Subject: Survey multicopter for our field crews

Hello,

We map quarries, forest and power lines from the air, and we run and repair our own fleet. We need an electric multicopter that carries a laser scanner, 150 a year for our depots. It is a middle-priced working tool. Downtime and repair bills matter more to us than looks.

The scanner is 116 mm in diameter, weighs 1.2 kg and mounts on four M4 screws in a 40 x 86 mm rectangle. With it go an inertial unit (78 x 50 x 36 mm), which must stay rigid with the scanner, and a logger (96 x 84 x 40 mm). Together they draw 30 W at 12 V. Rotor vibration must not spoil the scan. On other days up to 10 kg of different equipment goes in the scanner's place.

We already own chargers and six-cell 22 Ah lithium packs, 195 x 64 x 91 mm and 2.5 kg each, with AS150 plugs. We want 30 minutes of hover with the scanner and 20 with 10 kg, landing with a fifth of the charge left. Full thrust should be at least 1.5 times the weight with any payload. If a pack drops out with the scanner aboard, the aircraft must still land under power. Take-off mass with the scanner should be 22 kg.

One person sets it up without tools and must not be able to leave it with a rotor turning the wrong way. Packed, no single load may exceed 1.1 x 0.9 x 0.65 m, with propellers left on. In flight it must fit a 2.6 m circle. It works in light rain and stands in the sun all day. Landings at 1.2 m/s must bend nothing. The pilot must see which end is which. A crew should replace a broken arm or leg in the field with a hand tool and no soldering.

You are a light metal and plastics shop. You cannot laminate carbon fibre, and costly tooling has to be kept to a few pieces.

Regards,
Fleet manager

---

**What the aircraft must lift**

Four packs weigh 10 kg. Motors, propellers and wiring add 3.7 kg, the payload with its mount 3.2 kg, and body, arms and landing gear about 8.2 kg. That makes 25 kg with the scanner and 32 kg with 10 kg in its place, or 245 N and 314 N. Full thrust must therefore reach 471 N.

Two packs in series would save 5 kg but hold only 0.98 kWh. Power falls roughly with mass to the power 1.5, so a 20 kg aircraft would hover for about 26 minutes on four fifths of the charge. That misses 30 and leaves no reserve if a pack fails. I use two strings of two: 4 x 22.2 V x 22 Ah = 1.95 kWh at 44.4 V. All four packs in parallel would double the current and the copper.

**Six rotors inside a 2.6 m circle**

Six 28-inch propellers stand on an 800 mm radius. Neighbouring axes are 800 mm apart, so 711 mm propellers pass with 89 mm between tips. The tips sweep a 2.31 m circle.

Eight such rotors at the same spacing need 2.80 m, which is too much. Four would each hover at 78 N of an estimated 89 N, a margin of only 1.13. Four 36-inch propellers would lift it, but torque goes with thrust times diameter: 1.7 x (78/52) x (36/28) = 3.3 N m in steady hover, beyond this motor.

**Motor and supply**

The motor is a bought 8112 outrunner of 100 rpm/V, driving the propeller directly. It gives 0.095 N m per amp: 2.3 N m continuously at 24 A and 3.4 N m at its 36 A peak. The propeller asks an estimated 1.35 N m in hover with the scanner, 1.7 N m with 10 kg and 2.9 N m at full thrust. Full thrust is therefore for seconds only.

An arm draws about 9.5 A, 15 A and 30 A in those cases. The 40 A controller and 40 A arm contacts cover all three. A 125 A fuse links the two packs of each string.

**Arms that plug in**

Folding arms lose on packing. With the hinge at 303 mm and the propeller left on, a side arm folded along the body with its blades in line reaches 497 + 355 = 852 mm from the middle, against 550 mm allowed. With the blades across, it reaches 303 + 355 = 658 mm sideways, against 450 mm. A folding arm also flexes its wires and is slow to replace.

So each arm plugs in. An aluminium spigot enters a socket by 40 mm, and a hand-turned M45 x 1.5 collar draws its flange home in eight turns. A snap button locks the collar. Power and throttle contacts mate as the arm goes in.

At full thrust the joint sees 89 N x 0.497 m = 44 N m. The bought carbon tube, 35 x 1 mm, has a section modulus of 883 mm³. Where it leaves the spigot it carries 89 x 444 / 883 = 45 MPa.

Key and connector are turned half round on the clockwise arms. With that key alone, an arm of the wrong hand would still lock and connect upside down, and its rotor would push down. So each of the four kinds of arm, by hand and colour, has a second key, 60, 90, 120 or 150 degrees round from the first. An arm of another kind stops 17 mm short whichever way it is turned, while the thread needs to come within 12 mm and the contacts within 7.6 mm. All sockets have keyways for the four spacings, and all spigots have the seats. In each socket, steel strips of 18 x 3 x 1.2 mm are bonded into the three keyways that its arm doesn't use; a wrong key only pushes them against the keyways' ends. Depots must stock four kinds of spare arm.

**A metal frame under a plastic skin**

A load-bearing laminated shell would be lightest, but we cannot make one, and formed plastic is far too soft for the arms' moments. Two 2 mm decks of 7075 aluminium stand 54 mm apart with six root blocks between them. The worst block puts 89 N x 0.692 m / 0.056 m = 1.1 kN into each deck. Spring pins carry this, because screws in clearance holes would slip.

The shells and lid are 2 mm ASA, which stands the sun. They keep out rain and carry only light parts such as the lid, masts and small aerials. At 150 a year they are vacuum-formed and router-trimmed. Decks, plates and trays are laser-cut; sockets, spigots and collars are turned; blocks, mounts and clamps are milled from plate.

Injection moulds go only where the count repays them: pods and pod floors (900 a year each) and skid tees (600). These get draft and thin walls. Two pods are red and mark one end.

**Packs on top, scanner below**

The packs stand side by side in a lined well, strapped to a tray. A raised edge round the hatch and a foam gasket keep water out. The lid has a friction hinge and a quarter-turn catch. It opens to 115 degrees, where a stop holds it clear of the rotor discs. When it is shut, a finger on its rim presses a plunger switch that stands on the upper deck beside the packs.

Scanner and inertial unit share one 4 mm plate, so they stay rigid with each other. The payload stands on four dampers of 12 N/mm. About 3 kg on 48 N/mm bounces at √(48,000/3)/2π = 20 Hz, well below the rotors' 42 Hz in hover. A 10 kg payload presses the dampers by 98/48 = 2 mm.

**Legs that act as springs**

Stiff legs on 10 mm of rubber would stop a 1.2 m/s landing at a peak of v²/s = 144 m/s², over 14 g, and pass it to frame and scanner. Instead, four bowed legs of 18 x 2 mm 7075 tube bend elastically. Standing at 32 kg, each carries 78 N at 318 mm from its clamp: 25 N m / 363 mm³ = 69 MPa. The rest of the strength is left for landing.

The legs meet in two cross tubes and are held by slit clamps. Two bolts, reached through the belly, release one skid with its two legs. On one side a bolt hides behind the payload's mount, so the payload must come off first, by four screws and two plugs. On the other, one bolt needs an angled key, put in between belly and mount.

**Wires**

AWG8 leads run from the packs to a power board. AWG14 pairs run inside the arm tubes with a throttle pair, in braid, bedded in silicone where they pass the grommets. All controllers are alike, and so are the motors; two phase wires change places on the clockwise arms. The payload cable leaves through a gland and crosses the dampers in a slack loop.

**Building and repairing it**

The lower deck comes first, with cross tubes, brackets, power board and avionics. Root blocks, upper deck, belly, landing gear and roof follow. Arms are built on the bench, plugged in and then given their propellers. Payload, packs and lid come last. A replacement arm brings its own motor, controller and wiring.

**Check against the brief**

- Take-off mass 22 kg: missed, at about 25 kg. Aluminium and plastic in place of laminated carbon cost an estimated 3 kg. Will you accept 25 kg, or should we work out whether bought-in laminated parts, at a higher price, can really take 3 kg out of the 8.2 kg of body, arms and landing gear?
- Hover: to be tested. Using 80% of the charge, 1.56 kWh / (57 A x 44.4 V) = 37 minutes with the scanner, and 23 minutes at 90 A with 10 kg.
- Thrust: to be tested. The estimate is 534 N, or 1.7 times the weight at 32 kg.
- Landing with a pack lost: to be tested. The remaining string must give 57 A through a 90 A socket.
- 10 kg payload: the drives suit it, at 1.7 N m against 2.3 N m continuous. The mount isn't shown to stand the landings: at 1.2 m/s the legs push with about 500/69 x 1.2/1.5 = 6 times the weight, which presses the dampers 6 x 2 = 12 mm of the 13 mm between their screws, before the rotors' lift and the payload's own bounce are added. Stiffer dampers or stops must be worked out before it is tested in hard landings.
- Scanner fit and rigid inertial unit: met, four M4 screws at 40 x 86 mm and one shared plate. Supply: met, 36 W against 30 W. Scan quality: to be tested, also with the head turning at 20 Hz, the dampers' own frequency; if it shakes there, that speed must be barred.
- Packed size: met. The body with its gear is 930 x 779 x 552 mm against 1,100 x 900 x 650 mm; an arm with its propeller turned in line is about 0.9 m long.
- Flight circle: met, 2.31 m against 2.6 m.
- Set-up without tools: met; collars, buttons, catch, straps and plugs are worked by hand.
- Wrong-hand protection: met at set-up, as the keys stop every arm of the wrong hand 17 - 12 = 5 mm before its collar can take the thread. A propeller of the wrong hand, or a motor wired for it, can still be screwed on in a repair; pod, propeller and motor lead are therefore printed with the letter of their hand, A or C, and the three must match.
- Rain and sun: to be tested, once the packs' heat in the closed black body is worked out; paler shells would lower it.
- Landing at 1.2 m/s: to be tested. The legs should stay elastic to about 1.5 m/s with 10 kg, but only if the skids can slide and the rotors still carry two thirds of the weight. For gripped skids or stopped rotors the legs' stress must still be worked out, and their tube or bow changed if it yields.
- Which end is which: met close up, by two red pods 104 mm wide. At flying distance it has to be tried, and lamps added if the red is lost. The second keys hold the red pods to their end; with one key, a red arm would also fit the other sockets of its hand.
- Field repair: met with hex keys, though one side's legs need the payload off first. Legs are bonded to their skid, so one bent leg costs a whole side.
- Existing packs: met; 4 x 64 = 256 mm goes into the well's 272 mm, 195 mm into its 201 mm, and the sockets are AS150.
- Costly tooling: met, with three injection moulds. Shells and lid need only forming moulds, and the scanner case an extrusion die.
- Price: not costed; due before release.

Still open: the arms have no fuses of their own, so a short can burn an arm's wires, or blow both strings' fuses and stop all six rotors; a fuse that blew by mistake would stop a rotor in flight, so only braid and grommets guard the wires. An arm fuse that carries 30 A but clears a short before the 125 A fuses must be worked out. There is no main switch, so the crew unplugs the packs between the rotors; a switch under the lid blocks their start while it is open. The flight controller reads it only before the start, so that it never stops them in flight, and takes a broken lead for an open lid. A blown string fuse must be unsoldered at the depot.

design.py (build123d, millimetres) builds the pieces and their assembly, and ends with product, the parts list, where each made piece names the folder of its shop programs. Its other words: bodies: what moves as one, the first standing still; joins: how the copies of a body hold; joints: a tree, each at 0 in the pose drawn; after: joints that move first; holds_by: the pair that keeps a setting, or hand, or load; stops: copies that meet at the end of a range; followers: pushed along until they touch; springs: their two ends; order: each copy with the way it comes from, and how far; show: about six seconds of the product at work; bends: pressed aside as the other moves; yearly: how many are made in a year; spec: the ratings, loads, sizes and flows of such a product; drives: what moves each axis; tools: tool points with their payload; balances: it walks, flies, swims or balances; harnesses: wires and cables with their ends, holds and runs, cut to length. Part 1 of 4:

FILE: design.py
"""Survey hexacopter of 1,600 mm wheelbase, with plug-in arms and a laser scanner. The skids run along y; the red pods lie at +y."""

import math
from functools import cache

from build123d import *


# ---- Layout
ROTOR_R = 800
ARMS = (60, 120, 180, 240, 300, 0)  # rotors 1 to 6; the odd ones turn anticlockwise
BLADE_ANGLES = (-52, -65, -50, -2, 35, 93)
ARM_Z = 381  # the arms' axes, and the seam of the shells
SKIN = 2  # wall of shells, lid and pods
GLUE = 0.25  # play of a bonded seat, on the diameter
SEAM = 0.15  # bond line between the shells
LEAD = 0.5  # lead-in chamfer
PITCH = {3: 0.5, 4: 0.7}
CLEAR = {3: 3.4, 4: 4.5}
SINK = {3: 6.8, 4: 9}  # for ISO 10642 heads
FINE = 0.75  # pitch of the M6 and M8 panel threads

# ---- Shells and lid: rows of (height from the rim, half width, half length)
UPPER_ROWS = [(0, 138, 245), (25, 136, 243), (50, 134, 240), (75, 130, 234)]
LOWER_ROWS = [(0, 138, 245), (25, 136, 242), (48, 131, 236), (69, 122, 227)]
LID_ROWS = [(0, 114, 177), (18, 108, 169), (38, 96, 154)]
SHELL_FULL, LID_FULL = 4.3, 5  # exponents of the plan's superellipse
ROOF_EDGE, BELLY_EDGE, LID_EDGE = 11, 16, 24
ROOF_Z, BELLY_Z = ARM_Z + UPPER_ROWS[-1][0], ARM_Z - LOWER_ROWS[-1][0]
STUB_FROM, STUB_TO, STUB_ROOT_D, STUB_TIP_D, STUB_BLEND = 100, 280, 72, 44.4, 18
HATCH, HATCH_Y = (205, 331, 50), 4  # width, length, corner radius; its middle
LID_FLANGE, FLANGE_Y, FLANGE_T = (238, 380, 74), 6, SKIN
GASKET_OUT, GASKET_IN, GASKET_T, GASKET_SHUT = (234, 360, 65), (214, 340, 55), 6, 4  # soft foam, squeezed 33% with about 70 N
RIM_IN, RIM_T = (212, 338, 54), 2
RIM_Z = ROOF_Z + GASKET_SHUT
LID_Z = RIM_Z + RIM_T
HINGE_Y, HINGE_W, HINGE_T, HINGE_BARREL, HINGE_PIN, HINGE_HOLES, HINGE_SPLIT = 199, 40, 5, 11, 5, 25, 4.8
LID_OPEN, HEEL_W, HEEL_R = 115, 12, 13  # the hinge's own stop keeps the open lid out of the rotors' discs
PACKER = (40, 14, GASKET_SHUT + RIM_T + FLANGE_T)  # under the hinge's fixed leaf
CATCH_Y, CATCH_D, CATCH_NOSE, CATCH_TAIL, CATCH_T, CATCH_RAMP = -196, 14, 18, 12, 5, 2.4
CATCH_OPEN, WING_R, WING_OVER = 90, 17, 5
STOP_R, STOP_D, STOP_L, STOP_PLAY, STOP_PRESS = 7, 3, 12, 0.2, 0.02  # the catch's stop pin, m6, pressed into a hole that is reamed under size
DETENT_R, PLUNGER_L, BALL_D, BALL_OUT, DIMPLE_D = 13, 9, 2.5, 0.8, 2.6  # M4 ball plunger
SPRING_D, SPRING_WIRE, SPRING_COILS, SPRING_FREE, SPRING_FITTED = 8.4, 1.4, 3, 10.5, 8  # holds the catch down with 82 N
SPRING_POCKET_D, SPRING_POCKET, BRIDGE_T = 8.8, 7, 0.2  # in the catch, under the screw's head
PIVOT_D, PIVOT_L, PIVOT_THREAD, PIVOT_HEAD, PIVOT_HOLE = 5, 16, 8, (9, 4, 2.5), 5.5  # ISO 7379 shoulder screw, M4
NUT_PLATE, CATCH_PLATE = (72, 36, 6), (30, 27, 6)  # bonded under the roof, for hinge and catch
NUT_PLATE_Z = ROOF_Z - SKIN - NUT_PLATE[2]

# ---- Frame
DECK_T, LOW_DECK_Z, TOP_DECK_Z = 2, 346, 402
FLOOR_Z, SHELF_Z = LOW_DECK_Z + DECK_T, TOP_DECK_Z + DECK_T  # the decks' upper faces
DECK_CORNERS, DECK_TONGUE = [(129, 40), (123, 156), (84, 198), (50, 219)], (44, -235)
BLOCK_W, BLOCK_T, BLOCK_HOLES, BLOCK_ARCH, BLOCK_WAIST = 50, 20, 40, (28, 11), 43
BLOCK_PIN_AT, BLOCK_SCREW_AT, PIN_D, PIN_L, PIN_WALL = 6, 14, 3, 8, 0.6  # ISO 8752 spring pins pass the arm's moment to the decks
BLOCK_L, BLOCK_BOSS_D, BLOCK_RIVET_AT, END_WALL = 48, 38, 38, 2  # the stub's seat ends on a wall
SIDE_ROOT, CORNER_ROOT = 108, 172  # where the root blocks begin
ROOTS = [SIDE_ROOT if a % 180 == 0 else CORNER_ROOT for a in ARMS]
TAP_DEPTH, TAP_HOLE = 9.5, 12  # thread and hole of a blind M3 or M4
MILL_R, OUTLINE_R = 4.5, 7.5  # inside corners of windows and of outlines
GROMMETS = [(92, 42), (63, -196), (-63, -196)]
GROMMET_HOLE, GROMMET_BORE, GROMMET_D = 16, 12, 19
ARM_GROMMET_HOLE, ARM_GROMMET_BORE, ARM_GROMMET_D = 25, 20, 29  # passes an XT60 plug
RIVET_D, RIVET_HOLE, RIVET_GRIP, RIVET_HEAD, RIVET_BULB = 3.2, 3.3, 3, (6.7, 1.3), 4.6
ROOF_POSTS = [(x, y) for y in (207, -207) for x in (42, -42)]
ROOF_POST_H = ROOF_Z - SKIN - SHELF_Z

# ---- Arm coupling; radii from the middle of the aircraft
TUBE_D, ARM_WALL, STUB_WALL = 35, 1, 1.5
SOCKET_FROM, SOCKET_FACE = 225, 303
SOCKET_L = SOCKET_FACE - SOCKET_FROM
SOCKET_TAIL_D, SOCKET_NECK_D, SOCKET_NECK, SOCKET_BOND, SOCKET_WEB = 38, 40, 46, 30, 4
STUB_END, SOCKET_RIVET_AT = SOCKET_FROM + SOCKET_BOND, SOCKET_BOND / 2
THREAD_D, THREAD_PITCH, THREAD_L, THREAD_IN = 45, 1.5, 20, 12  # M45 x 1.5, and how far the collar is on it
NOSE_D, NOSE_PLAY, NOSE_L = 35, 0.05, 40  # H8/f7
SPIGOT_BORE, SPIGOT_FLANGE_D, SPIGOT_FLANGE_T, SPIGOT_BOND = 29, 42.8, 3, 50
SEAL_CORD, SEAL_SEAT_D, SEAL_SEAT_L = 2, 38.2, 2.7  # O-ring 35 x 2 in the socket's mouth
KEY_W, KEY_L, KEY_FROM, KEY_SUNK, KEYWAY_DEEP, KEY_PLAY = 3, 16, 20, 1.8, 1.4, 0.05  # DIN 6885 A, from the nose's tip
KEY_SPACING = (60, 90, 120, 150, 120, 150)  # degrees from each arm's first key to its second: one spacing for each hand and colour
FILLER = (18, KEY_W, 1.2)  # shuts a second keyway that the socket's arm doesn't use
RUN_OUT_AT, RUN_OUT_D, RUN_OUT_W = 57, 38.2, 2  # where the keyway ends
COLLAR_FROM, COLLAR_D, COLLAR_GRIP, COLLAR_L, COLLAR_TIP_D = 287, 52, 22, 37, 38.5
BRAKE_AT, BRAKE_CORD, BRAKE_GROOVE_D, BRAKE_GROOVE_W = 24, 1.5, 37.5, 2  # O-ring 35 x 1.5 in the collar's lip
LOCK_D, LOCK_HOLE, LOCK_STAND, LOCK_GAP, LOCK_SPRING = 6, 6.2, 3, 0.3, (8, 0.5, 250)  # snap button on top of the arm; its spring's width, thickness and arc
LOCK_AT = COLLAR_FROM + COLLAR_L + LOCK_GAP + LOCK_D / 2
ARM_RIVET_AT, ARM_RIVETS = 341, (215, 325)  # degrees round the arm, with 90 on top
ARM_HOLES = [(LOCK_HOLE, LOCK_AT, 90), *((RIVET_HOLE, ARM_RIVET_AT, angle) for angle in ARM_RIVETS)]
NOSE_FROM, ARM_FROM = SOCKET_FACE - NOSE_L, SOCKET_FACE + SPIGOT_FLANGE_T
COLLAR_PULL, ARM_PULL = 13, 51  # until the collar is off its thread, and the plug's pins are out of the socket
INSERT_D, PLUG_SEAT_D, INSERT_PLAY, INSERT_L, INSERT_FLANGE_D, INSERT_FLANGE_T, RIB_L = 26, 30, 0.1, 12, 33, 1.8, 3  # arm connector
CONTACTS = {"1": (-4.5, -3, 3.5, 8), "2": (4.5, -3, 3.5, 8), "3": (-2, 4, 1.5, 6), "4": (2, 4, 1.5, 6)}  # across, up, diameter, length

# ---- Pod; from the rotor's axis at the arm's height
POD_TOP, POD_SIDE = 62, [(52, -55), (50.4, 6), (45.5, 62)]  # (radius, height) on its side
POD_BOTTOM, POD_SLOPE = -21, 12
NECK_ROWS = [(-98, 38.6, 0), (-70, 40.6, 0.3), (-38, 43.5, 1)]
NECK_BLEND, NECK_BORE, POD_MOUTH = 10, 35.4, 71
POD_POSTS = [(0, 39), (0, -39)]
POD_FLOOR_R, POD_FLOOR_SUNK, POD_SEAT_D = 48.8, 0.5, 11
VENT_W, VENT_PITCH, VENT_LENGTHS = 3, 8, (36, 50, 56, 58, 56, 50, 36)
MOUNT_X, MOUNT_T, MOUNT_RING, MOUNT_W = -38.5, 20, 42, 36
LUG_OUT, LUG_LOW, LUG_HIGH, CLAMP_AT, SLIT = 28, -14, 8, 23, 1.5
MOUNT_SCREWS = [(MOUNT_X + MOUNT_T / 2 + x, y) for x in (-5, 5) for y in (-13.5, 13.5)]
ARM_TO, LOCATOR_AT = ROTOR_R + MOUNT_X + MOUNT_T - END_WALL, 7  # a screw under the mount enters a hole in the tube
PLATE_D, PLATE_T, PLATE_VENT_D = 86, 3, 11
MOTOR_Z = POD_TOP - SKIN
PLATE_Z = MOTOR_Z - PLATE_T
ESC, ESC_EAR, ESC_POST_H, FLOOR_POST_H = (32, 62, 16), 2, 12, 60
ESC_Z = PLATE_Z - ESC_POST_H - ESC[2]
ESC_SOCKETS = {"power": (-3, 0, 8.4, 15.7, 8), "phases": (10, 0, 8.2, 19.2, 8), "throttle": (-3, 16, 4.4, 4, 3)}  # XT60, MR60, JST GH: x, y and the recess
POD_SEAT_Z = PLATE_Z - ESC_POST_H - ESC_EAR - FLOOR_POST_H

# ---- Motor 8112, 100 rpm/V, 36 slots and 42 magnets, bought complete and balanced; heights from its mounting face
MOTOR_D, SEAT_H = 88, 32
BASE_D, BASE_PILOT_D, BASE_PILOT_H, BASE_BOSS_D, BASE_H, BASE_PCD = 59, 25, 2, 27, 22, 36  # four M4 on 36
BASE_WINDOW, BASE_RIB = (14.5, 25.5), 9
STATOR_D, STATOR_BORE, STACK_Z, STACK_H, SLOTS, TOOTH_W = 81, 56, 7, 12, 36, 2.6
COIL_IN, COIL_OUT, COIL_W, COIL_END, PHASE_R = 31.5, 38.8, 5.2, 2.5, 33
RING_Z, RING_BORE, MAGNETS, MAGNET_W, AIR_GAP = 5.5, 85.4, 42, 5, 0.4
BELL_LIP, BELL_UNDER, BELL_RIM, BELL_CROWN, BELL_HUB_D = 19.5, 23.5, 26, 27.5, 34
BELL_WINDOW, SPOKES, SPOKE_W = (20, 38.5), 6, 7
SHAFT_D, SHAFT_BORE, SHAFT_TO = 9.94, 5, 39

# ---- Carbon propeller 28 x 9.2 in: rows of (radius, chord, thickness, blade angle, camber in % of the chord)
BLADE_ROWS = [(8, 26, 6, 0, 0), (30, 32, 6, 6, 0), (55, 48, 6, 17, 2), (82, 61, 5.8, 21, 3.5), (110, 68, 5.5, 18.5, 4), (140, 69, 5.1, 15, 4), (172, 66, 4.7, 12, 4), (205, 61, 4.2, 10.5, 4),
              (238, 55, 3.7, 9, 4), (270, 48, 3.2, 8, 4), (300, 40, 2.7, 7, 4), (329, 30, 2.1, 6.5, 4), (355.5, 14, 1.3, 6, 4)]
BLADE_LAND = 0.6  # leading and trailing edges
HUB_D, HUB_H, HUB_BORE, HUB_PCD, CAP_T = 36, 9, 10, 23, 3  # solid laminate; four M3 on 23, pilot 10

# ---- Landing gear. The legs are its springs: with the skids sliding and two thirds of the weight on the rotors,
# they stay elastic to 1.7 m/s with the scanner and 1.5 with 10 kg; it lands at 0.5.
LEG_D, LEG_WALL, LEG_FROM, LEG_TOP, LEG_R, LEG_BEND, LEG_FOOT = 18, 2, 3, 59, 315, 85, 27.5
LEG_Y, LEG_LEAN = 152, 5
SKID_D, SKID_WALL, SKID_L, SKID_CAP, RIB_SQUEEZE = 12, 1.5, 924, 3, 0.2
TEE_WALL, TEE_L, TEE_H, TEE_SEAT, TEE_BORE, TEE_WEB = 2, 38, 30, 8.5, 12.2, 3
SKID_Z = SKID_D / 2 + TEE_WALL
bend, lean = math.radians(LEG_BEND), math.radians(LEG_LEAN)
SKID_X = LEG_FROM + LEG_TOP + LEG_R * math.sin(bend) + (LEG_FOOT + TEE_SEAT) * math.cos(bend)
LEG_DROP = LEG_R * (1 - math.cos(bend)) + (LEG_FOOT + TEE_SEAT) * math.sin(bend)
CROSS_Y, CROSS_Z = LEG_Y - LEG_DROP * math.sin(lean), SKID_Z + LEG_DROP * math.cos(lean)
TEE_SKEW = math.degrees(math.asin(math.sin(bend) * math.sin(lean)))
CROSS_D, CROSS_BORE, CROSS_L, LEG_SEAT_D = 22, 16, 98, LEG_D + 0.1  # joins a left and a right leg
BRACKET_W, BRACKET_FOOT, BRACKET_JAW, BRACKET_T, BRACKET_SEAT, BRACKET_HOLES, BRACKET_BOLT_AT = 42, 10, 13, 16, 4, 32, 11
BRACKET_FROM = CROSS_L / 2 + 0.1 - BRACKET_SEAT
LEG_HOLE_D, LEG_HOLE_Z, BOLT_ACCESS = 25, 327.6, 8

# ---- Antennas
MASTS, MAST_BOSS_D, MAST_BOSS_H, MAST_BOSS_FROM = [(96, -207), (-96, -207)], (26, 22), 6, 44
MAST_D, MAST_FOOT_D, MAST_FOOT_H, MAST_H, MAST_STUD, MAST_STUD_L, MAST_BORE = 10, 18, 7, 34, 8, 8, 5
DISC_D, DISC_H, DISC_NECK = 67, 13, 6
ROD_Y, ROD_Z, ROD_D, ROD_WALL, ROD_L, ROD_BUSH_BORE = -261, 284, 16, 1, 205, 9
HELIX_D, HELIX_H, HELIX_RING_D, HELIX_RING_H, HELIX_SPIGOT = 21, 63, 27, 12, 14
CLAMP_Z, CLAMP_H, CLAMP_W, CLAMP_BACK, CLAMP_RING, CLAMP_EARS, CLAMP_NOSE, CLAMP_SCREW, CLAMP_HOLES = 365, 12, 76, 15.5, 22, 16, 20, 15, 66
CLAMP_SEAT, SPACER_D, SPACER_L, SPACER_HOLE = 9.5, 8, 12, 10  # the clamp stands on spacers that pass through the shell
ROD_POST, ROD_POST_TAP, ROD_POST_HOLE = 10, 7.5, 9.5  # square posts between the decks carry the clamp
ROD_POSTS = [(side * CLAMP_HOLES / 2, ROD_Y + CLAMP_BACK + SPACER_L + ROD_POST / 2) for side in (1, -1)]
GLAND_AT, AERIAL_AT, WHIP_AT = (88, 174), (104, -80), (-90, -172)
AERIAL_L, AERIAL_TIP, WHIP_L, AERIAL_STUD, AERIAL_HOLE = 184, 36, 92, 6, 6.5
AERIAL_KNEE, AERIAL_LEAN, AERIAL_HEADING = 20, 30, -60  # the data aerial leans away from the payload
SMA_D, SMA_L = 6.35, 8  # SMA jack, 1/4-36: its length clear of case or panel

# ---- Supply and avionics
PACK = (195, 64, 91)  # 6S 22 Ah
PACKS = [(1.5 * PACK[1], 1), (-0.5 * PACK[1], 1), (-1.5 * PACK[1], -1), (0.5 * PACK[1], -1)]  # y, and the side of its leads
PACK_HOOD, PACK_HOOD_X, PACK_LOOP, BALANCE_PORT = (20, 24, 9), 78, (14, 48, 17), (6, 19.8, 5.7)
TRAY, TRAY_T, TRAY_POST_H, TRAY_PAD_T = (152, 4 * PACK[1]), 2, 25, 3
TRAY_POSTS = [(x, y) for y in (78, -78) for x in (68, -68)]
TRAY_Z = FLOOR_Z + TRAY_POST_H
PACK_Z = TRAY_Z + TRAY_T + TRAY_PAD_T
STRAP_X, STRAP_W, STRAP_T = 32, 20, 1
LINER, LINER_R, LINER_H, LINER_WALL, LINER_RIB, LINER_PLAY = (201, 272), 3, 28, 1.6, 2.5, 0.2  # takes the straps and packs that are 5% thicker
WELL_PAD = (24, TRAY[1], (LINER[0] - PACK[0]) / 2)
INLETS, INLET_Y, INLET, INLET_FLANGE, INLET_TAIL, INLET_HOLES = (45, 15, -15, -45), 155.5, (15, 28, 23), (29, 29, 3), (13, 26, 8), 22  # AS150 panel sockets
AS150, AS150_PINS, AS150_PIN_D, CUP_D, CUP_L = (12.2, 25.2, 14), 12, 7, 6, 7  # the plug's recess, its contacts and their solder cups
TAIL_Z = SHELF_Z - INLET_TAIL[2]
FUSE_STRIP, FUSE_BODY = (41, 12, 1), (16, 12, 7)  # MIDI, holes 30 apart
SERVICE_AT, SERVICE_D, SERVICE_L = (42, -149), 12, 12  # the flight controller's USB-C socket, under the lid
FINGER_W, FINGER_L, FINGER_T, FINGER_FROM, FINGER_FOOT, FINGER_LIFT = 18, 28.5, 4, -22.5, 6, 1  # on the lid's rim, from the switch's axis
SWITCH_AT, SWITCH_H, SWITCH_BUTTON = (-42, -149), LID_Z + FINGER_LIFT - SHELF_Z, (5, 6)  # the lid's switch, as thick as the service socket
BOARD, BOARD_Y, BOARD_POST_H = (110, 120, 2), 25, 6
BOARD_HOLES = [(x, y) for y in (33, -8) for x in (49, -49)] + [(28, -48), (-28, -48)]
BOARD_Z = FLOOR_Z + BOARD_POST_H
PILOT, PILOT_Y, RADIO, RADIO_Y, PAD_T = (50, 50, 14), -104, (50, 36, 14), -196, 3

# ---- Payload; its pieces are drawn as seen from -y
CASE_Z, CASE_BACK, CASE_L, CASE_WALL, CASE_EDGE = 211, 2, 126, 2, 6
CASE_CORNERS = [(96, 14), (58, 60)]
CASE_TOP, CASE_BOTTOM = CASE_Z + CASE_CORNERS[1][1], CASE_Z - CASE_CORNERS[1][1]
PORTS, PORT_D = [(x, y) for y in (33, -33) for x in (72, -72)], 10
RAIL_W, RAIL_T = 10, 6
BACK_T, PANEL_T, NOSE_T, NOSE_WALL, NOSE_CHAMFER, NOSE_SINK_D, NOSE_SINK = 4, 2, 22, 3, 2, 8, 6
NOTCH = [(32, 16), (50, 64)]
NOSE_POCKET = [(52, -56), (63, -45), (63, -24), (82, -24), (92, -12), (92, 12), (82, 24), (42, 24), (36, 12)]
USB_PORTS, USB, SMA_AT, SMA_HOLE = [(x, y) for y in (46, 29) for x in (15, -13)], (15, 7), (-32, 44), 7
LOGGER, LOGGER_UP, LOGGER_SCREWS = (96, 84, 40), 10, [(x, y) for y in (4, -26) for x in (42, -42)]
IMU, IMU_FOOT, IMU_SCREWS = (58, 50, 36), (78, 4.6), [(x, y) for y in (19, -19) for x in (34, -34)]
SCANNER_D, SCANNER_BASE_L, SCANNER_HEAD_L, SCANNER_PILOT = 116, 34, 59, 20
SCANNER_SCREWS, SCANNER_PLUG, SCANNER_PLUG_D = [(x, y) for y in (43, -43) for x in (20, -20)], (0, -40), 20
POWER_AT, WIRE_AERIAL_AT = (78, -4), (-50, -112)
HANGERS, HANGER_H, HANGER_HOLE = [(72, 50), (-72, 50), (-56, -157), (56, -157)], 65, 10
DAMPERS, DAMPER_D, DAMPER_H = [(56, 32), (-56, 32), (-56, -116), (56, -116)], 20, 20
CASE_POSTS, CASE_POST_H = [(x, y) for y in (-14, -100) for x in (28, -28)], 30
CRADLE_T = 2.5  # cradle and carrier
CRADLE_Z = LOW_DECK_Z - HANGER_H - CRADLE_T
CARRIER_Z = CASE_TOP + CASE_POST_H

LOW, HIGH = (Align.CENTER, Align.CENTER, Align.MIN), (Align.CENTER, Align.CENTER, Align.MAX)
FLIP = Rot(180, 0, 0)


# ==== Shared features
def both_sides(half):
    """An outline from its +x half."""
    return [*half, *((-x, y) for x, y in reversed(half))]


def all_round(quarter):
    """An outline from its +x, +y quarter."""
    return both_sides([*((x, -y) for x, y in reversed(quarter)), *quarter])


def bolt_circle(diameter, count=4, start=45):
    return [(p.position.X, p.position.Y) for p in PolarLocations(diameter / 2, count, start).local_locations]


def half_section(outside, inside):
    """The sketch that a turned piece is revolved from; both profiles are (radius, z), with z rising."""
    with BuildSketch(Plane.XZ) as section:
        Polygon(*outside, *reversed(inside), align=None)
    return section.sketch


def windows(radii, spokes, width, start, corner):
    """The openings of a spoked wheel."""
    with BuildSketch() as openings:
        Circle(radii[1])
        Circle(radii[0], mode=Mode.SUBTRACT)
        with PolarLocations(radii[1] / 2 + 1, spokes):
            Rectangle(radii[1], width, mode=Mode.SUBTRACT)
        fillet(openings.vertices(), corner)
    return openings.sketch.rotate(Axis.Z, start)


def tapped_hole(d, thread_depth=TAP_DEPTH, hole_depth=TAP_HOLE):
    """A blind M3 or M4 hole at the current locations."""
    Hole(d / 2, thread_depth)
    Hole((d - PITCH[d]) / 2, hole_depth)


def tube(diameter, wall, length):
    with BuildPart() as part:
        Cylinder(diameter / 2, length, align=LOW)
        Hole(diameter / 2 - wall)
    return part.part


def pad(width, length, thickness):
    with BuildPart() as part:
        with BuildSketch():
            RectangleRounded(width, length, 3)
        extrude(amount=thickness)
    return part.part


def radial(r):
    """On an arm's axis: z outward, y up."""
    return Plane((r, 0, 0), x_dir=(0, 1, 0), z_dir=(1, 0, 0)).location


def on_round(diameter, z, angle):
    """On the outside of a round about z, with z pointing out of it."""
    return Rot(0, 0, angle) * Pos(diameter / 2, 0, z) * Rot(0, 90, 0)


def facing(x, y, z):
    """Facing -y: z toward the viewer, y up."""
    return Pos(x, y, z) * Rot(90, 0, 0)


ARM = [Rot(0, 0, a) * Pos(0, 0, ARM_Z) for a in ARMS]
POD = [arm * Pos(ROTOR_R, 0, 0) for arm in ARM]
BLOCK_SCREWS, BLOCK_PINS = ([tuple((arm * Pos(root + out, side * BLOCK_HOLES / 2, 0)).position)[:2] for arm, root in zip(ARM, ROOTS) for side in (1, -1)] for out in (BLOCK_SCREW_AT, BLOCK_PIN_AT))
LEGS = [(1, 1), (1, -1), (-1, 1), (-1, -1)]
BRACKETS = [Pos(0, y * CROSS_Y, CROSS_Z) * Rot(0, 0, 90 - 90 * x) * radial(BRACKET_FROM) for x, y in LEGS]
BRACKET_SCREWS, LEG_BOLTS, BELLY_SCREWS = ([tuple((place * Pos(side * BRACKET_HOLES / 2, 0, out)).position)[:2] for place in BRACKETS for side in sides]
                                           for sides, out in (((1, -1), BRACKET_SEAT), ((1,), BRACKET_BOLT_AT), ((-1,), BRACKET_BOLT_AT)))
INLET_SCREWS = [(x + side * INLET_HOLES / 2, INLET_Y) for x in INLETS for side in (1, -1)]
BOARD_POSTS = [(x, y + BOARD_Y) for x, y in BOARD_HOLES]
LID_SCREWS, HINGE_SCREWS = ([(x * HINGE_HOLES / 2, HINGE_Y + y * HINGE_HOLES / 2) for x in (1, -1)] for y in (-1, 1))


# ==== Body
def plan(z, half_width, half_length, full):
    """A level section of the body: a superellipse."""
    points = []
    for degrees in range(0, 360, 10):
        s, c = math.sin(math.radians(degrees)), math.cos(math.radians(degrees))
        reach = (abs(s) ** full + abs(c) ** full) ** (-1 / full)
        points.append(Vector(-half_width * reach * s, half_length * reach * c, z))
    return Face(Wire([Edge.make_spline(points, periodic=True, parameters=list(range(len(points) + 1)))]))


def dome(rows, full, edge, inset):
    with BuildPart() as part:
        loft([plan(z - inset * (z == rows[-1][0]), a - inset, b - inset, full) for z, a, b in rows])
        fillet(part.faces().sort_by(Axis.Z)[-1].edges(), edge - 1.8 * inset)  # the sheet thins over the edge
    return part.part


@cache
def hull(upper, inset, full=SHELL_FULL):
    """Half of the body with its six half stubs, solid, rim on z = 0. With an inset it is the room inside."""
    rows, edge = (UPPER_ROWS, ROOF_EDGE) if upper else (LOWER_ROWS, BELLY_EDGE)
    with BuildPart() as part:
        add(dome(rows, full, edge, inset))
        with Locations([Rot(0, 0, a) * Pos(STUB_FROM, 0, 0) * Rot(0, 90, 0) for a in ARMS]):
            Cone(STUB_ROOT_D / 2 - inset, STUB_TIP_D / 2 - inset, STUB_TO - STUB_FROM, align=LOW)
        split(bisect_by=Plane.XY)
        roots = part.faces().filter_by(GeomType.CONE).edges().filter_by(GeomType.BSPLINE)
        fillet([e for e in roots if e.center().Z > 1], STUB_BLEND + inset)
        if upper:
            with Locations([(x, y, MAST_BOSS_FROM) for x, y in MASTS]):
                Cone(MAST_BOSS_D[0] / 2 - inset, MAST_BOSS_D[1] / 2 - inset, rows[-1][0] + MAST_BOSS_H - MAST_BOSS_FROM - inset, align=LOW)
    return part.part


ROOF_HOLES = {CLEAR[3]: [*ROOF_POSTS, (0, CATCH_Y - STOP_R)], CLEAR[4]: [*HINGE_SCREWS, (0, CATCH_Y - DETENT_R)], PIVOT_HOLE: [(0, CATCH_Y)], MAST_STUD + 0.5: MASTS}
BELLY_HOLES = {d: [(-x, y) for x, y in places] for d, places in {CLEAR[4]: BELLY_SCREWS, BOLT_ACCESS: LEG_BOLTS, AERIAL_HOLE: [AERIAL_AT, WHIP_AT], HANGER_HOLE: HANGERS, 12.5: [GLAND_AT]}.items()}


def coaming(inset, beyond=0):
    """The raised edge of the hatch, solid; it keeps rain off the packs."""
    width, length, corner = HATCH
    with BuildPart() as part:
        with BuildSketch(Plane.XY.offset(ROOF_Z - ARM_Z - SKIN)), Locations((0, HATCH_Y)):
            RectangleRounded(width + 2 * (SKIN - inset), length + 2 * (SKIN - inset), corner + SKIN - inset)
        extrude(amount=SKIN + MAST_BOSS_H + beyond, taper=4)
    return part.part


def make_upper_shell():
    with BuildPart() as shell:
        add(hull(True, 0))
        fillet(shell.edges().group_by(Axis.Z)[-1], 2.8)
        add(coaming(0))
        fillet(shell.edges(Select.NEW), 2.4)
        add([hull(True, SKIN), coaming(SKIN, 1)], mode=Mode.SUBTRACT)
        split(bisect_by=Plane.XY.offset(SEAM / 2))
        with BuildSketch(Plane.XY.offset(ROOF_Z - ARM_Z - SKIN - 1)):
            for diameter, places in ROOF_HOLES.items():
                with Locations(places):
                    Circle(diameter / 2)
        extrude(amount=2 * MAST_BOSS_H, mode=Mode.SUBTRACT)
    return shell.part


def make_lower_shell():
    """Drawn belly up, as it is formed."""
    with BuildPart() as shell:
        add(hull(False, 0))
        add(hull(False, SKIN), mode=Mode.SUBTRACT)
        split(bisect_by=Plane.XY.offset(SEAM / 2))
        with BuildSketch(Plane.XY.offset(ARM_Z - BELLY_Z)):
            for diameter, places in BELLY_HOLES.items():
                with Locations(places):
                    Circle(diameter / 2)
        extrude(amount=SKIN + 1, both=True, mode=Mode.SUBTRACT)
        with BuildSketch(Plane.YZ):  # the legs come out through the bilges
            with Locations((CROSS_Y, ARM_Z - LEG_HOLE_Z), (-CROSS_Y, ARM_Z - LEG_HOLE_Z)):
                Circle(LEG_HOLE_D / 2)
        extrude(amount=LOWER_ROWS[0][1], both=True, mode=Mode.SUBTRACT)
        with BuildSketch(Plane.XZ):  # for the rod's clamp
            with Locations((CLAMP_HOLES / 2, ARM_Z - CLAMP_Z), (-CLAMP_HOLES / 2, ARM_Z - CLAMP_Z)):
                Circle(SPACER_HOLE / 2)
        extrude(amount=-ROD_Y, mode=Mode.SUBTRACT)
    return shell.part


def lid_outline():
    with BuildSketch() as outline:
        with Locations((0, FLANGE_Y)):
            RectangleRounded(*LID_FLANGE)
        with Locations(LID_SCREWS):
            Circle(CLEAR[4] / 2, mode=Mode.SUBTRACT)
    return outline.sketch


def make_lid():
    with BuildPart() as lid:
        extrude(lid_outline(), FLANGE_T)
        add(dome(LID_ROWS, LID_FULL, LID_EDGE, 0))
        add(dome(LID_ROWS, LID_FULL, LID_EDGE, SKIN), mode=Mode.SUBTRACT)
    return lid.part


def make_lid_rim():
    """Bonded under the lid's flange; it takes the loads of hinge and catch, and presses the gasket evenly."""
    with BuildPart() as rim:
        with BuildSketch():
            add(lid_outline())
            with Locations((0, HATCH_Y)):
                RectangleRounded(*RIM_IN, mode=Mode.SUBTRACT)
        extrude(amount=RIM_T)
    return rim.part


def make_lid_finger():
    """Bonded on the lid's rim; it reaches over the hatch's raised edge and presses the switch while the lid is shut."""
    with BuildPart() as finger:
        with Locations((0, FINGER_FROM, 0)):
            Box(FINGER_W, FINGER_FOOT, FINGER_LIFT, align=(Align.CENTER, Align.MIN, Align.MIN))
        with Locations((0, FINGER_FROM, FINGER_LIFT)):
            Box(FINGER_W, FINGER_L, FINGER_T, align=(Align.CENTER, Align.MIN, Align.MIN))
    return finger.part


def make_lid_gasket():
    with BuildPart() as gasket:
        with BuildSketch():
            with Locations((0, HATCH_Y)):
                RectangleRounded(*GASKET_OUT)
                RectangleRounded(*GASKET_IN, mode=Mode.SUBTRACT)
            with Locations(LID_SCREWS):  # room for the hinge's nuts, outside the seal
                Circle(5, mode=Mode.SUBTRACT)
        extrude(amount=GASKET_T)
    return gasket.part


def make_hinge_packer():
    with BuildPart() as packer:
        add(pad(*PACKER))
        with GridLocations(HINGE_HOLES, 0, 2, 1):
            Hole(CLEAR[4] / 2)
    return packer.part


def make_nut_plate():
    """Spreads the moment of the hinge's stop over the roof."""
    with BuildPart() as plate:
        with Locations((0, (PACKER[1] - NUT_PLATE[1]) / 2)):
            add(pad(*NUT_PLATE))
        with GridLocations(HINGE_HOLES, 0, 2, 1):
            Hole(4 / 2)
    return plate.part


def make_catch_plate():
    with BuildPart() as plate:
        with Locations((0, -DETENT_R / 2)):
            add(pad(*CATCH_PLATE))
        with Locations((0, 0), (0, -DETENT_R)):
            Hole(4 / 2)
        with Locations((0, -STOP_R)):
            Hole((STOP_D - STOP_PRESS) / 2)
    return plate.part


def make_lid_catch():
    """A turn button: its ramp draws the lid's flange down on the gasket. A pin in a groove ends its quarter turn, and a ball holds it shut and open; open, it is 4 clear of the lid."""
    with BuildPart() as catch:
        with BuildSketch(Plane.XY.offset(PACKER[2] + CATCH_RAMP)):
            with Locations((0, (CATCH_NOSE - CATCH_TAIL) / 2)):
                SlotOverall(CATCH_NOSE + CATCH_TAIL, CATCH_D + 2, rotation=90)
        extrude(amount=CATCH_T - CATCH_RAMP)
        chamfer(catch.faces().sort_by(Axis.Z)[-1].edges(), LEAD)
        extrude(catch.faces().sort_by(Axis.Z)[0], CATCH_RAMP, taper=54)
        Cylinder(CATCH_D / 2, PACKER[2] + CATCH_RAMP, align=LOW)
        with BuildSketch() as wing:
            Circle(WING_R)
            with Locations((WING_OVER, WING_OVER)):
                Rectangle(2 * WING_R, 2 * WING_R, align=Align.MAX, mode=Mode.INTERSECT)
            fillet(wing.vertices(), 2)
        extrude(amount=PACKER[2] + CATCH_T)
        with Locations((0, 0, PACKER[2] + CATCH_T)):
            CounterBoreHole(PIVOT_HOLE / 2, SPRING_POCKET_D / 2, SPRING_POCKET)
        for layers, length in ((1, SPRING_POCKET_D), (2, PIVOT_HOLE)):  # the pocket's floor is printed as two crossed bridges
            with BuildSketch(Plane.XY.offset(PACKER[2] + CATCH_T - SPRING_POCKET)):
                Circle(SPRING_POCKET_D / 2)
                Rectangle(length, PIVOT_HOLE, rotation=-45, mode=Mode.INTERSECT)
            extrude(amount=-layers * BRIDGE_T, mode=Mode.SUBTRACT)
        spare = math.degrees(STOP_PLAY / STOP_R)
        with BuildSketch():
            with BuildLine(mode=Mode.PRIVATE):
                groove = CenterArc((0, 0), STOP_R, 270 - CATCH_OPEN + spare, CATCH_OPEN - 2 * spare)
            SlotArc(groove, STOP_D + 2 * STOP_PLAY)
        extrude(amount=NUT_PLATE_Z + STOP_L + 1 - ROOF_Z, mode=Mode.SUBTRACT)
        with PolarLocations(DETENT_R, 2, 270 - CATCH_OPEN, 2 * CATCH_OPEN):
            Cone(DIMPLE_D / 2, 0.2, DIMPLE_D / 2 - 0.2, align=LOW, mode=Mode.SUBTRACT)
    return catch.part


def make_catch_spring():
    """A coil spring with closed and ground ends, between the pocket's floor and the screw's head."""
    return tube(SPRING_D, SPRING_WIRE, SPRING_FITTED)


# ==== Frame
def deck_outline():
    with BuildSketch() as outline:
        Polygon(*both_sides([DECK_TONGUE, *((x, -y) for x, y in DECK_CORNERS[2::-1]), *DECK_CORNERS]), align=None)
        fillet(outline.vertices(), 15)
    return outline.sketch


def make_lower_deck():
    with BuildPart() as deck:
        with BuildSketch():
            add(deck_outline())
            for diameter, places in ((CLEAR[4], BLOCK_SCREWS + HANGERS), (CLEAR[3], BRACKET_SCREWS + TRAY_POSTS + BOARD_POSTS + ROD_POSTS), (PIN_D, BLOCK_PINS), (GROMMET_HOLE, GROMMETS)):
                with Locations(places):
                    Circle(diameter / 2, mode=Mode.SUBTRACT)
            with Locations((0, BOARD_Y + 8)):  # lightening windows
                RectangleRounded(72, 96, 15, mode=Mode.SUBTRACT)
            with Locations((0, 182)):
                RectangleRounded(84, 48, 15, mode=Mode.SUBTRACT)
            with GridLocations(190, 176, 2, 2):
                SlotOverall(52, 24, rotation=90, mode=Mode.SUBTRACT)
        extrude(amount=DECK_T)
    return deck.part


def well(beyond):
    """The packs' well, that far outside the liner's inner face."""
    with BuildSketch() as outline:
        RectangleRounded(LINER[0] + 2 * beyond, LINER[1] + 2 * beyond, LINER_R + beyond)
    return outline.sketch


def make_upper_deck():
    with BuildPart() as deck:
        with BuildSketch():
            add(deck_outline())
            add(well(LINER_WALL + LINER_PLAY), mode=Mode.SUBTRACT)
            for diameter, places in ((CLEAR[4], BLOCK_SCREWS), (CLEAR[3], ROOF_POSTS + INLET_SCREWS + ROD_POSTS), (PIN_D, BLOCK_PINS), (SERVICE_D + 0.3, [SERVICE_AT, SWITCH_AT])):
                with Locations(places):
                    Circle(diameter / 2, mode=Mode.SUBTRACT)
            with Locations([(x, INLET_Y) for x in INLETS]):  # the inlets' own insulation passes through the deck
                RectangleRounded(INLET_TAIL[0] + 0.6, INLET_TAIL[1] + 0.6, 3, mode=Mode.SUBTRACT)
            with Locations((0, -179)):  # for the receivers' leads
                RectangleRounded(104, 36, 15, mode=Mode.SUBTRACT)
        extrude(amount=DECK_T)
    return deck.part


BLOCK_LOW, BLOCK_HIGH = FLOOR_Z - ARM_Z, TOP_DECK_Z - ARM_Z


def make_root_block():
    """The stub is bonded and riveted in a seat 46 deep: the arm's moment presses the bond with 2 MPa in hover and 5 at full throttle."""
    with BuildPart() as block:
        with BuildSketch() as outline:
            Polygon(*both_sides([(BLOCK_W / 2, BLOCK_LOW), (BLOCK_W / 2, BLOCK_HIGH)]), align=None)
            with Locations((0, BLOCK_LOW)):
                RectangleRounded(BLOCK_ARCH[0], 2 * BLOCK_ARCH[1], OUTLINE_R, mode=Mode.SUBTRACT)
            with Locations([(side * (BLOCK_WAIST / 2 + 14), (BLOCK_LOW + BLOCK_HIGH) / 2) for side in (1, -1)]):
                Circle(14, mode=Mode.SUBTRACT)
            fillet(outline.vertices().filter_by(lambda v: abs(v.X) > BLOCK_W / 2 - 0.1), 1)
        extrude(amount=BLOCK_T)
        Cylinder(BLOCK_BOSS_D / 2, BLOCK_L, align=LOW)
        with Locations((0, 0, BLOCK_L)):
            CounterSinkHole((TUBE_D + GLUE) / 2, (TUBE_D + GLUE) / 2 + LEAD, BLOCK_L - END_WALL, counter_sink_angle=90)
            Hole(ARM_GROMMET_HOLE / 2)
        with Locations(on_round(BLOCK_BOSS_D, BLOCK_RIVET_AT, 0)):
            Hole(RIVET_HOLE / 2)
        for y, turn in ((BLOCK_HIGH, -90), (BLOCK_LOW, 90)):
            with Locations([Pos(side * BLOCK_HOLES / 2, y, BLOCK_SCREW_AT) * Rot(turn, 0, 0) for side in (1, -1)]):
                tapped_hole(4)
            with Locations([Pos(side * BLOCK_HOLES / 2, y, BLOCK_PIN_AT) * Rot(turn, 0, 0) for side in (1, -1)]):
                Hole(PIN_D / 2, PIN_L)
    return block.part


def stub_rivets(root):
    """From the stub's inner end."""
    return BLOCK_RIVET_AT - END_WALL, SOCKET_FROM + SOCKET_RIVET_AT - root - END_WALL


def stub(root):
    """Its rivets' holes lie in one plane, and so set the socket's keyway level with the block."""
    with BuildPart() as part:
        add(tube(TUBE_D, STUB_WALL, STUB_END - root - END_WALL))
        with Locations([on_round(TUBE_D, z, 0) for z in stub_rivets(root)]):
            Hole(RIVET_HOLE / 2)
    return part.part


def make_side_stub():
    return stub(SIDE_ROOT)


def make_corner_stub():
    return stub(CORNER_ROOT)


# ==== Arm coupling: the spigot bears the bending, the keys keep the motor upright, the collar draws the flange home, and a button snaps out behind the collar.
# The keys enter 17 mm before home, the collar's thread 12 and the contacts 7.6: an arm of another kind neither connects nor takes the thread, whichever way it is turned.
SOCKET_OUT = [(SOCKET_TAIL_D / 2, 0), (SOCKET_TAIL_D / 2, SOCKET_NECK - 1), (SOCKET_NECK_D / 2, SOCKET_NECK), (SOCKET_NECK_D / 2, SOCKET_L - THREAD_L - 2.5),
              (THREAD_D / 2, SOCKET_L - THREAD_L), (THREAD_D / 2, SOCKET_L - 1), (THREAD_D / 2 - 1, SOCKET_L)]
SOCKET_IN = [((TUBE_D + GLUE) / 2 + LEAD, 0), ((TUBE_D + GLUE) / 2, LEAD), ((TUBE_D + GLUE) / 2, SOCKET_BOND), (INSERT_D / 2, SOCKET_BOND),
             (INSERT_D / 2, SOCKET_BOND + SOCKET_WEB - LEAD), (INSERT_D / 2 + LEAD, SOCKET_BOND + SOCKET_WEB), (NOSE_D / 2, SOCKET_BOND + SOCKET_WEB),
             (NOSE_D / 2, SOCKET_L - SEAL_SEAT_L - 0.3), (NOSE_D / 2 + 0.3, SOCKET_L - SEAL_SEAT_L), (SEAL_SEAT_D / 2, SOCKET_L - SEAL_SEAT_L),
             (SEAL_SEAT_D / 2, SOCKET_L - 0.7), (SEAL_SEAT_D / 2 + 0.4, SOCKET_L)]
KEYWAYS = [(NOSE_D / 2 + KEYWAY_DEEP, RUN_OUT_AT + RUN_OUT_W / 2, SOCKET_L), (INSERT_D / 2 + KEYWAY_DEEP, SOCKET_BOND, SOCKET_BOND + SOCKET_WEB)]  # for the key and the receptacle's rib: radius, from, to


def make_arm_socket():
    """It has a second keyway for each kind of arm; fillers shut all but one."""
    with BuildPart() as socket:
        revolve(half_section(SOCKET_OUT, SOCKET_IN), Axis.Z)
        with Locations((0, 0, RUN_OUT_AT)):
            Cylinder(RUN_OUT_D / 2, RUN_OUT_W, align=LOW, mode=Mode.SUBTRACT)
        for angle, (radius, start, stop) in [(0, KEYWAYS[1]), *((angle, KEYWAYS[0]) for angle in (0, *KEY_SPACING[:4]))]:
            with Locations(Rot(0, 0, angle) * Pos(radius / 2, 0, start)):
                Box(radius, KEY_W + KEY_PLAY, stop - start, align=LOW, mode=Mode.SUBTRACT)
        with Locations(on_round(SOCKET_TAIL_D, SOCKET_RIVET_AT, 0)):
            Hole(RIVET_HOLE / 2)
    return socket.part


FILLER_SEATS = {angle: on_round(2 * (NOSE_D / 2 + KEYWAY_DEEP - FILLER[2]), RUN_OUT_AT + FILLER[0] / 2, angle) for angle in KEY_SPACING[:4]}


def make_keyway_filler():
    """It stands against the run-out's wall, which takes the push of a wrong key."""
    with BuildPart() as filler:
        Box(*FILLER, align=LOW)
    return filler.part


SPIGOT_L, SPIGOT_NOSE_R, SPIGOT_TAIL_R = NOSE_L + SPIGOT_FLANGE_T + SPIGOT_BOND, (NOSE_D - NOSE_PLAY) / 2, (TUBE_D - GLUE) / 2 - ARM_WALL
SPIGOT_OUT = [(SPIGOT_NOSE_R - LEAD, 0), (SPIGOT_NOSE_R, 2), (SPIGOT_NOSE_R, NOSE_L), (SPIGOT_FLANGE_D / 2, NOSE_L), (SPIGOT_FLANGE_D / 2, NOSE_L + SPIGOT_FLANGE_T),
              (SPIGOT_TAIL_R, NOSE_L + SPIGOT_FLANGE_T), (SPIGOT_TAIL_R, SPIGOT_L - LEAD), (SPIGOT_TAIL_R - LEAD, SPIGOT_L)]
SPIGOT_IN = [(PLUG_SEAT_D / 2 + LEAD, 0), (PLUG_SEAT_D / 2, LEAD), (PLUG_SEAT_D / 2, INSERT_L + 1), (SPIGOT_BORE / 2, INSERT_L + 2),
             (SPIGOT_BORE / 2, SPIGOT_L - 2), (SPIGOT_BORE / 2 + LEAD, SPIGOT_L)]
KEY_SEATS = {angle: on_round(2 * (SPIGOT_NOSE_R - KEY_SUNK), KEY_FROM + KEY_L / 2, angle) for angle in (0, *KEY_SPACING)}  # each arm uses the first and one other
SPIGOT_HOLES = [(d, r - NOSE_FROM, angle + turn) for d, r, angle in ARM_HOLES for turn in (0, 180)]  # a set for each hand; the tube covers the other


def make_arm_spigot():
    with BuildPart() as spigot:
        revolve(half_section(SPIGOT_OUT, SPIGOT_IN), Axis.Z)
        for seat in KEY_SEATS.values():
            with BuildSketch(seat):
                SlotOverall(KEY_L, KEY_W)
            extrude(amount=KEY_W, mode=Mode.SUBTRACT)
        with BuildSketch(on_round(0, 0, 0)):  # notch for the plug's rib, in line with the key
            SlotCenterToCenter(2 * RIB_L, KEY_W)
        extrude(amount=NOSE_D / 2, mode=Mode.SUBTRACT)
        for diameter, z, angle in SPIGOT_HOLES:
            with Locations(on_round(TUBE_D, z, angle)):
                Hole(diameter / 2, 2 * RIVET_GRIP)
    return spigot.part


COLLAR_SEAT, COLLAR_SKIRT, COLLAR_RELIEF, COLLAR_LIP_R = ARM_FROM - COLLAR_FROM, SOCKET_FACE - THREAD_IN - COLLAR_FROM, 4, TUBE_D / 2 + 0.15
COLLAR_OUT = [(COLLAR_D / 2 - 1, 0), (COLLAR_D / 2, 1), (COLLAR_D / 2, COLLAR_GRIP - 1.5), (COLLAR_D / 2 - 4.5, COLLAR_GRIP + 2), (COLLAR_TIP_D / 2, COLLAR_L)]
COLLAR_IN = [(THREAD_D / 2 + 1, 0), (THREAD_D / 2 + LEAD, LEAD), (THREAD_D / 2 + LEAD, COLLAR_SKIRT - LEAD), (THREAD_D / 2, COLLAR_SKIRT), (THREAD_D / 2, COLLAR_SEAT - COLLAR_RELIEF),
             (THREAD_D / 2 + 0.25, COLLAR_SEAT - COLLAR_RELIEF), (THREAD_D / 2 + 0.25, COLLAR_SEAT), (COLLAR_LIP_R, COLLAR_SEAT), (COLLAR_LIP_R, COLLAR_L)]


def make_arm_collar():
    """Knurled on its largest diameter; its thread is greased. An O-ring in its lip drags on the tube, so that it stays tight."""
    with BuildPart() as collar:
        revolve(half_section(COLLAR_OUT, COLLAR_IN), Axis.Z)
        with Locations((0, 0, BRAKE_AT)):
            Cylinder(BRAKE_GROOVE_D / 2, BRAKE_GROOVE_W, mode=Mode.SUBTRACT)
    return collar.part


def make_collar_lock():
    """Its C-spring lies round the bore and leaves the middle to the wires. The collar only unscrews while a thumb holds the button down."""
    width, thickness, arc = LOCK_SPRING
    with BuildPart() as lock:
        with BuildSketch(Plane.XZ.rotated((0, 0, 70))), Locations(((SPIGOT_BORE - thickness) / 2, 0)):
            Rectangle(thickness, width)
        revolve(axis=Axis.Z, revolution_arc=arc)
        with Locations(on_round(TUBE_D + 2 * LOCK_STAND, 0, 90)):
            Cylinder(LOCK_D / 2, (TUBE_D - SPIGOT_BORE) / 2 + LOCK_STAND + 2 * thickness, align=HIGH)
        fillet(lock.faces().sort_by(Axis.Y)[-1].edges(), 1)
    return lock.part


def make_arm_tube():
    with BuildPart() as arm:
        add(tube(TUBE_D, ARM_WALL, ARM_TO - ARM_FROM))
        for diameter, r, angle in (*ARM_HOLES, (3.1, ROTOR_R + MOUNT_X + LOCATOR_AT, 270)):
            with Locations(on_round(TUBE_D, r - ARM_FROM, angle)):
                Hole(diameter / 2, 2 * ARM_WALL)
    return arm.part


def o_ring(bore, cord):
    with BuildPart() as ring:
        Torus((bore + cord) / 2, cord / 2)
    return ring.part


def make_arm_seal():
    return o_ring(NOSE_D, SEAL_CORD)


def make_collar_ring():
    return o_ring(TUBE_D, BRAKE_CORD)


def make_arm_key():
    with BuildPart() as key:
        with BuildSketch():
            SlotOverall(KEY_L, KEY_W)
        extrude(amount=KEY_W)
        chamfer(key.faces().filter_by(Plane.XY).edges(), 0.2)
    return key.part


def insert_body(seat):
    """A connector's round body with the rib that clocks it, standing on z = 0."""
    with BuildPart() as body:
        Cylinder((seat - INSERT_PLAY) / 2, INSERT_L, align=LOW)
        Box(seat / 2 + KEY_W - KEY_SUNK, KEY_W - KEY_PLAY, RIB_L, align=(Align.MIN, Align.CENTER, Align.MIN))
    return body.part


def make_arm_receptacle():
    with BuildPart() as insert:
        Cylinder(INSERT_FLANGE_D / 2, INSERT_FLANGE_T, align=LOW)
        with Locations(FLIP):
            add(insert_body(INSERT_D))
        for x, y, diameter, length in CONTACTS.values():
            with Locations((x, y, INSERT_FLANGE_T)):
                CounterSinkHole(diameter / 2, diameter / 2 + 0.8, length + 1, counter_sink_angle=90)
    return insert.part


def make_arm_plug():
    with BuildPart() as insert:
        Cylinder(INSERT_FLANGE_D / 2, INSERT_FLANGE_T, align=HIGH)
        add(insert_body(PLUG_SEAT_D))
        for x, y, diameter, length in CONTACTS.values():
            with Locations((x, y, -INSERT_FLANGE_T)):
                Cylinder(diameter / 2, length, align=HIGH)
            chamfer(insert.edges(Select.LAST).sort_by(Axis.Z)[0], 0.4)
    return insert.part


# ==== Pod
POD_UNDERSIDE = Plane(Pos(0, 0, POD_BOTTOM) * Rot(0, -POD_SLOPE, 0))


def pod_barrel(inset):
    with BuildPart() as barrel:
        with BuildSketch(Plane.XZ):
            with BuildLine():
                side = ThreePointArc([(r - inset, z - inset * (z == POD_TOP)) for r, z in POD_SIDE])
                Polyline(side @ 1, (0, POD_TOP - inset), (0, POD_SIDE[0][1]), side @ 0)
            make_face()
        revolve(axis=Axis.Z)
    return barrel.part


def neck_bore(beyond=0):
    """The arm's way into the pod, with half a degree of draft toward the neck's tip."""
    length = NECK_ROWS[-1][0] - NECK_ROWS[0][0] + beyond
    with BuildPart() as bore:
        with Locations(Pos(NECK_ROWS[-1][0], 0, 0) * Rot(0, -90, 0)):
            Cone(NECK_BORE / 2 - 0.15, NECK_BORE / 2 - 0.15 + length * math.tan(math.radians(0.55)), length, align=LOW)
    return bore.part


@cache
def pod_skin():
    with BuildPart() as pod:
        add(pod_barrel(0))
        for x, diameter, z in NECK_ROWS:
            with BuildSketch(Plane((x, 0, z), x_dir=(0, 0, -1), z_dir=(1, 0, 0))):
                Circle(diameter / 2)
        loft()
        fillet(pod.edges(Select.NEW), NECK_BLEND)
        split(bisect_by=POD_UNDERSIDE)
    return pod.part


def make_pod():
    with BuildPart() as pod:
        add(pod_skin())
        add(pod_barrel(SKIN), mode=Mode.SUBTRACT)
        add(neck_bore(1), mode=Mode.SUBTRACT)
        with Locations((0, 0, POD_TOP)):
            Hole(POD_MOUTH / 2, SKIN + 1)
            with Locations(POD_POSTS):
                Hole(CLEAR[3] / 2, SKIN + 1)
    return pod.part


def under_floor(inset):
    """All that lies under the pod's floor, or with the wall as inset, under its upper face. Two level seats take the screws."""
    with BuildPart() as part:
        with Locations(POD_UNDERSIDE.offset(POD_FLOOR_SUNK + inset)):
            Box(200, 200, 80, align=HIGH)
        with Locations([(x, y, POD_SEAT_Z - SKIN + inset) for x, y in POD_POSTS]):
            Cone(POD_SEAT_D / 2 - SKIN + inset + 1, POD_SEAT_D / 2 - SKIN + inset, 10, align=HIGH)
    return part.part


def make_pod_floor():
    with BuildPart() as floor:
        with BuildSketch():
            Circle(POD_FLOOR_R)
            for k, length in enumerate(VENT_LENGTHS):  # cooling air comes in here, and water drains
                with Locations(((k - len(VENT_LENGTHS) // 2) * VENT_PITCH, 0)):
                    SlotOverall(length, VENT_W, rotation=90, mode=Mode.SUBTRACT)
            with Locations(POD_POSTS):
                Circle(CLEAR[3] / 2, mode=Mode.SUBTRACT)
        extrude(amount=2 * POD_BOTTOM)
        add(under_floor(SKIN), mode=Mode.INTERSECT)
        add(under_floor(0), mode=Mode.SUBTRACT)
    return floor.part


MOUNT_BORE, LOCATOR = TUBE_D + 0.1, on_round(MOUNT_RING, LOCATOR_AT, 270)


def mount_outline():
    with BuildSketch() as outline:
        Circle(MOUNT_RING / 2)
        Rectangle(MOUNT_W, PLATE_Z, align=(Align.CENTER, Align.MIN))
        Polygon((0, LUG_LOW), (LUG_OUT, LUG_LOW), (LUG_OUT, LUG_HIGH), (0, LUG_HIGH + LUG_OUT), align=None)
        corners = outline.vertices().filter_by(lambda v: v.Y < PLATE_Z - 1 and v.X < LUG_OUT - 1)
        fillet(corners, OUTLINE_R)
        fillet(outline.vertices().filter_by(lambda v: v.X > LUG_OUT - 0.1), 1)
        with Locations((0, (MOUNT_RING / 2 + PLATE_Z - TAP_HOLE - 2) / 2)):
            RectangleRounded(MOUNT_W - 8, PLATE_Z - TAP_HOLE - 3 - MOUNT_RING / 2, MILL_R + 1, mode=Mode.SUBTRACT)
    return outline.sketch

def make_motor_mount():
    """A slit clamp on the arm's tip, with a column under the motor plate. The tube stops on its end wall, and a screw through both keeps the motor upright."""
    with BuildPart() as mount:
        extrude(mount_outline(), MOUNT_T)
        with Locations((0, 0, MOUNT_T)):
            Hole(ARM_GROMMET_HOLE / 2)
        with Locations(FLIP):
            CounterSinkHole(MOUNT_BORE / 2, MOUNT_BORE / 2 + LEAD, MOUNT_T - END_WALL, counter_sink_angle=90)
        with Locations(LOCATOR):
            Hole(3 / 2, MOUNT_RING - TUBE_D)
        Box(LUG_OUT, SLIT, MOUNT_T, align=(Align.MIN, Align.CENTER, Align.MIN), mode=Mode.SUBTRACT)
        with Locations(Pos(CLAMP_AT, LUG_LOW, MOUNT_T / 2) * Rot(90, 0, 0)):
            Hole(CLEAR[4] / 2, -LUG_LOW)
            Hole(4 / 2, LUG_HIGH - LUG_LOW + 8)
        with Locations([Pos(y, PLATE_Z, x - MOUNT_X) * Rot(-90, 0, 0) for x, y in MOUNT_SCREWS]):
            tapped_hole(3)
    return mount.part


def make_motor_plate():
    with BuildPart() as plate:
        with BuildSketch():
            Circle(PLATE_D / 2)
            Circle(BASE_PILOT_D / 2 + 0.15, mode=Mode.SUBTRACT)
            for diameter, places in ((CLEAR[4], bolt_circle(BASE_PCD)), (CLEAR[3], POD_POSTS), (PLATE_VENT_D, [(0, 22), (0, -22)])):
                with Locations(places):
                    Circle(diameter / 2, mode=Mode.SUBTRACT)
            with Locations((PHASE_R - 5.5, 0)):  # passes the motor's plug and cooling air
                RectangleRounded(20, 22, 4, mode=Mode.SUBTRACT)
        extrude(amount=PLATE_T)
        with Locations([(x, y, PLATE_T) for x, y in MOUNT_SCREWS]):
            CounterSinkHole(CLEAR[3] / 2, SINK[3] / 2, counter_sink_angle=90)
    return plate.part


def make_speed_controller():
    with BuildPart() as esc:
        add(pad(*ESC))
        with BuildSketch(Plane.XY.offset(ESC[2])):
            SlotOverall(2 * POD_POSTS[0][1] + 8, 8, rotation=90)
            with Locations(POD_POSTS):
                Circle(CLEAR[3] / 2, mode=Mode.SUBTRACT)
        extrude(amount=-ESC_EAR)
        with Locations((0, 0, ESC[2])), GridLocations(4.5, 0, 7, 1):
            Box(1.2, ESC[1] - 6, 5, align=LOW)
        for x, y, *recess in ESC_SOCKETS.values():
            with Locations((x, y)):
                Box(*recess, align=LOW, mode=Mode.SUBTRACT)
        for name, count, pitch in (("power", 2, 7.2), ("phases", 3, 6)):
            with Locations((*ESC_SOCKETS[name][:2], 1)), GridLocations(0, pitch, 1, count):
                Cylinder(3.5 / 2, 8, align=LOW)
    return esc.part


# ==== Motor; its bearings are left undrawn
STACK_TOP = STACK_Z + STACK_H
BASE_OUT = [(BASE_PILOT_D / 2 - 0.3, -BASE_PILOT_H), (BASE_PILOT_D / 2, 0.3 - BASE_PILOT_H), (BASE_PILOT_D / 2, 0), (BASE_D / 2, 0), (BASE_D / 2, STACK_Z), (STATOR_BORE / 2, STACK_Z),
            (STATOR_BORE / 2, STACK_TOP), (BASE_BOSS_D / 2, STACK_TOP), (BASE_BOSS_D / 2, BELL_UNDER - 0.3)]
BELL_OUT = [(RING_BORE / 2, BELL_LIP), (RING_BORE / 2, BASE_H), (MOTOR_D / 2, BASE_H), (MOTOR_D / 2, BELL_RIM - 1.5), (MOTOR_D / 2 - 1.5, BELL_RIM),
            (BELL_HUB_D / 2 + 1, BELL_CROWN), (BELL_HUB_D / 2, BELL_CROWN + 1), (BELL_HUB_D / 2, SEAT_H)]
BELL_IN = [(STATOR_D / 2, BELL_LIP), (STATOR_D / 2, BELL_UNDER - 1), (STATOR_D / 2 - 1, BELL_UNDER), (SHAFT_BORE / 2, BELL_UNDER), (SHAFT_BORE / 2, SEAT_H)]


def make_motor_base():
    with BuildPart() as base:
        revolve(half_section(BASE_OUT, [(HUB_BORE / 2, BASE_OUT[0][1]), (HUB_BORE / 2, BASE_OUT[-1][1])]), Axis.Z)
        extrude(windows(BASE_WINDOW, 4, BASE_RIB, 45, MILL_R), STACK_TOP, mode=Mode.SUBTRACT)
        with Locations(bolt_circle(BASE_PCD)):
            tapped_hole(4)
    return base.part
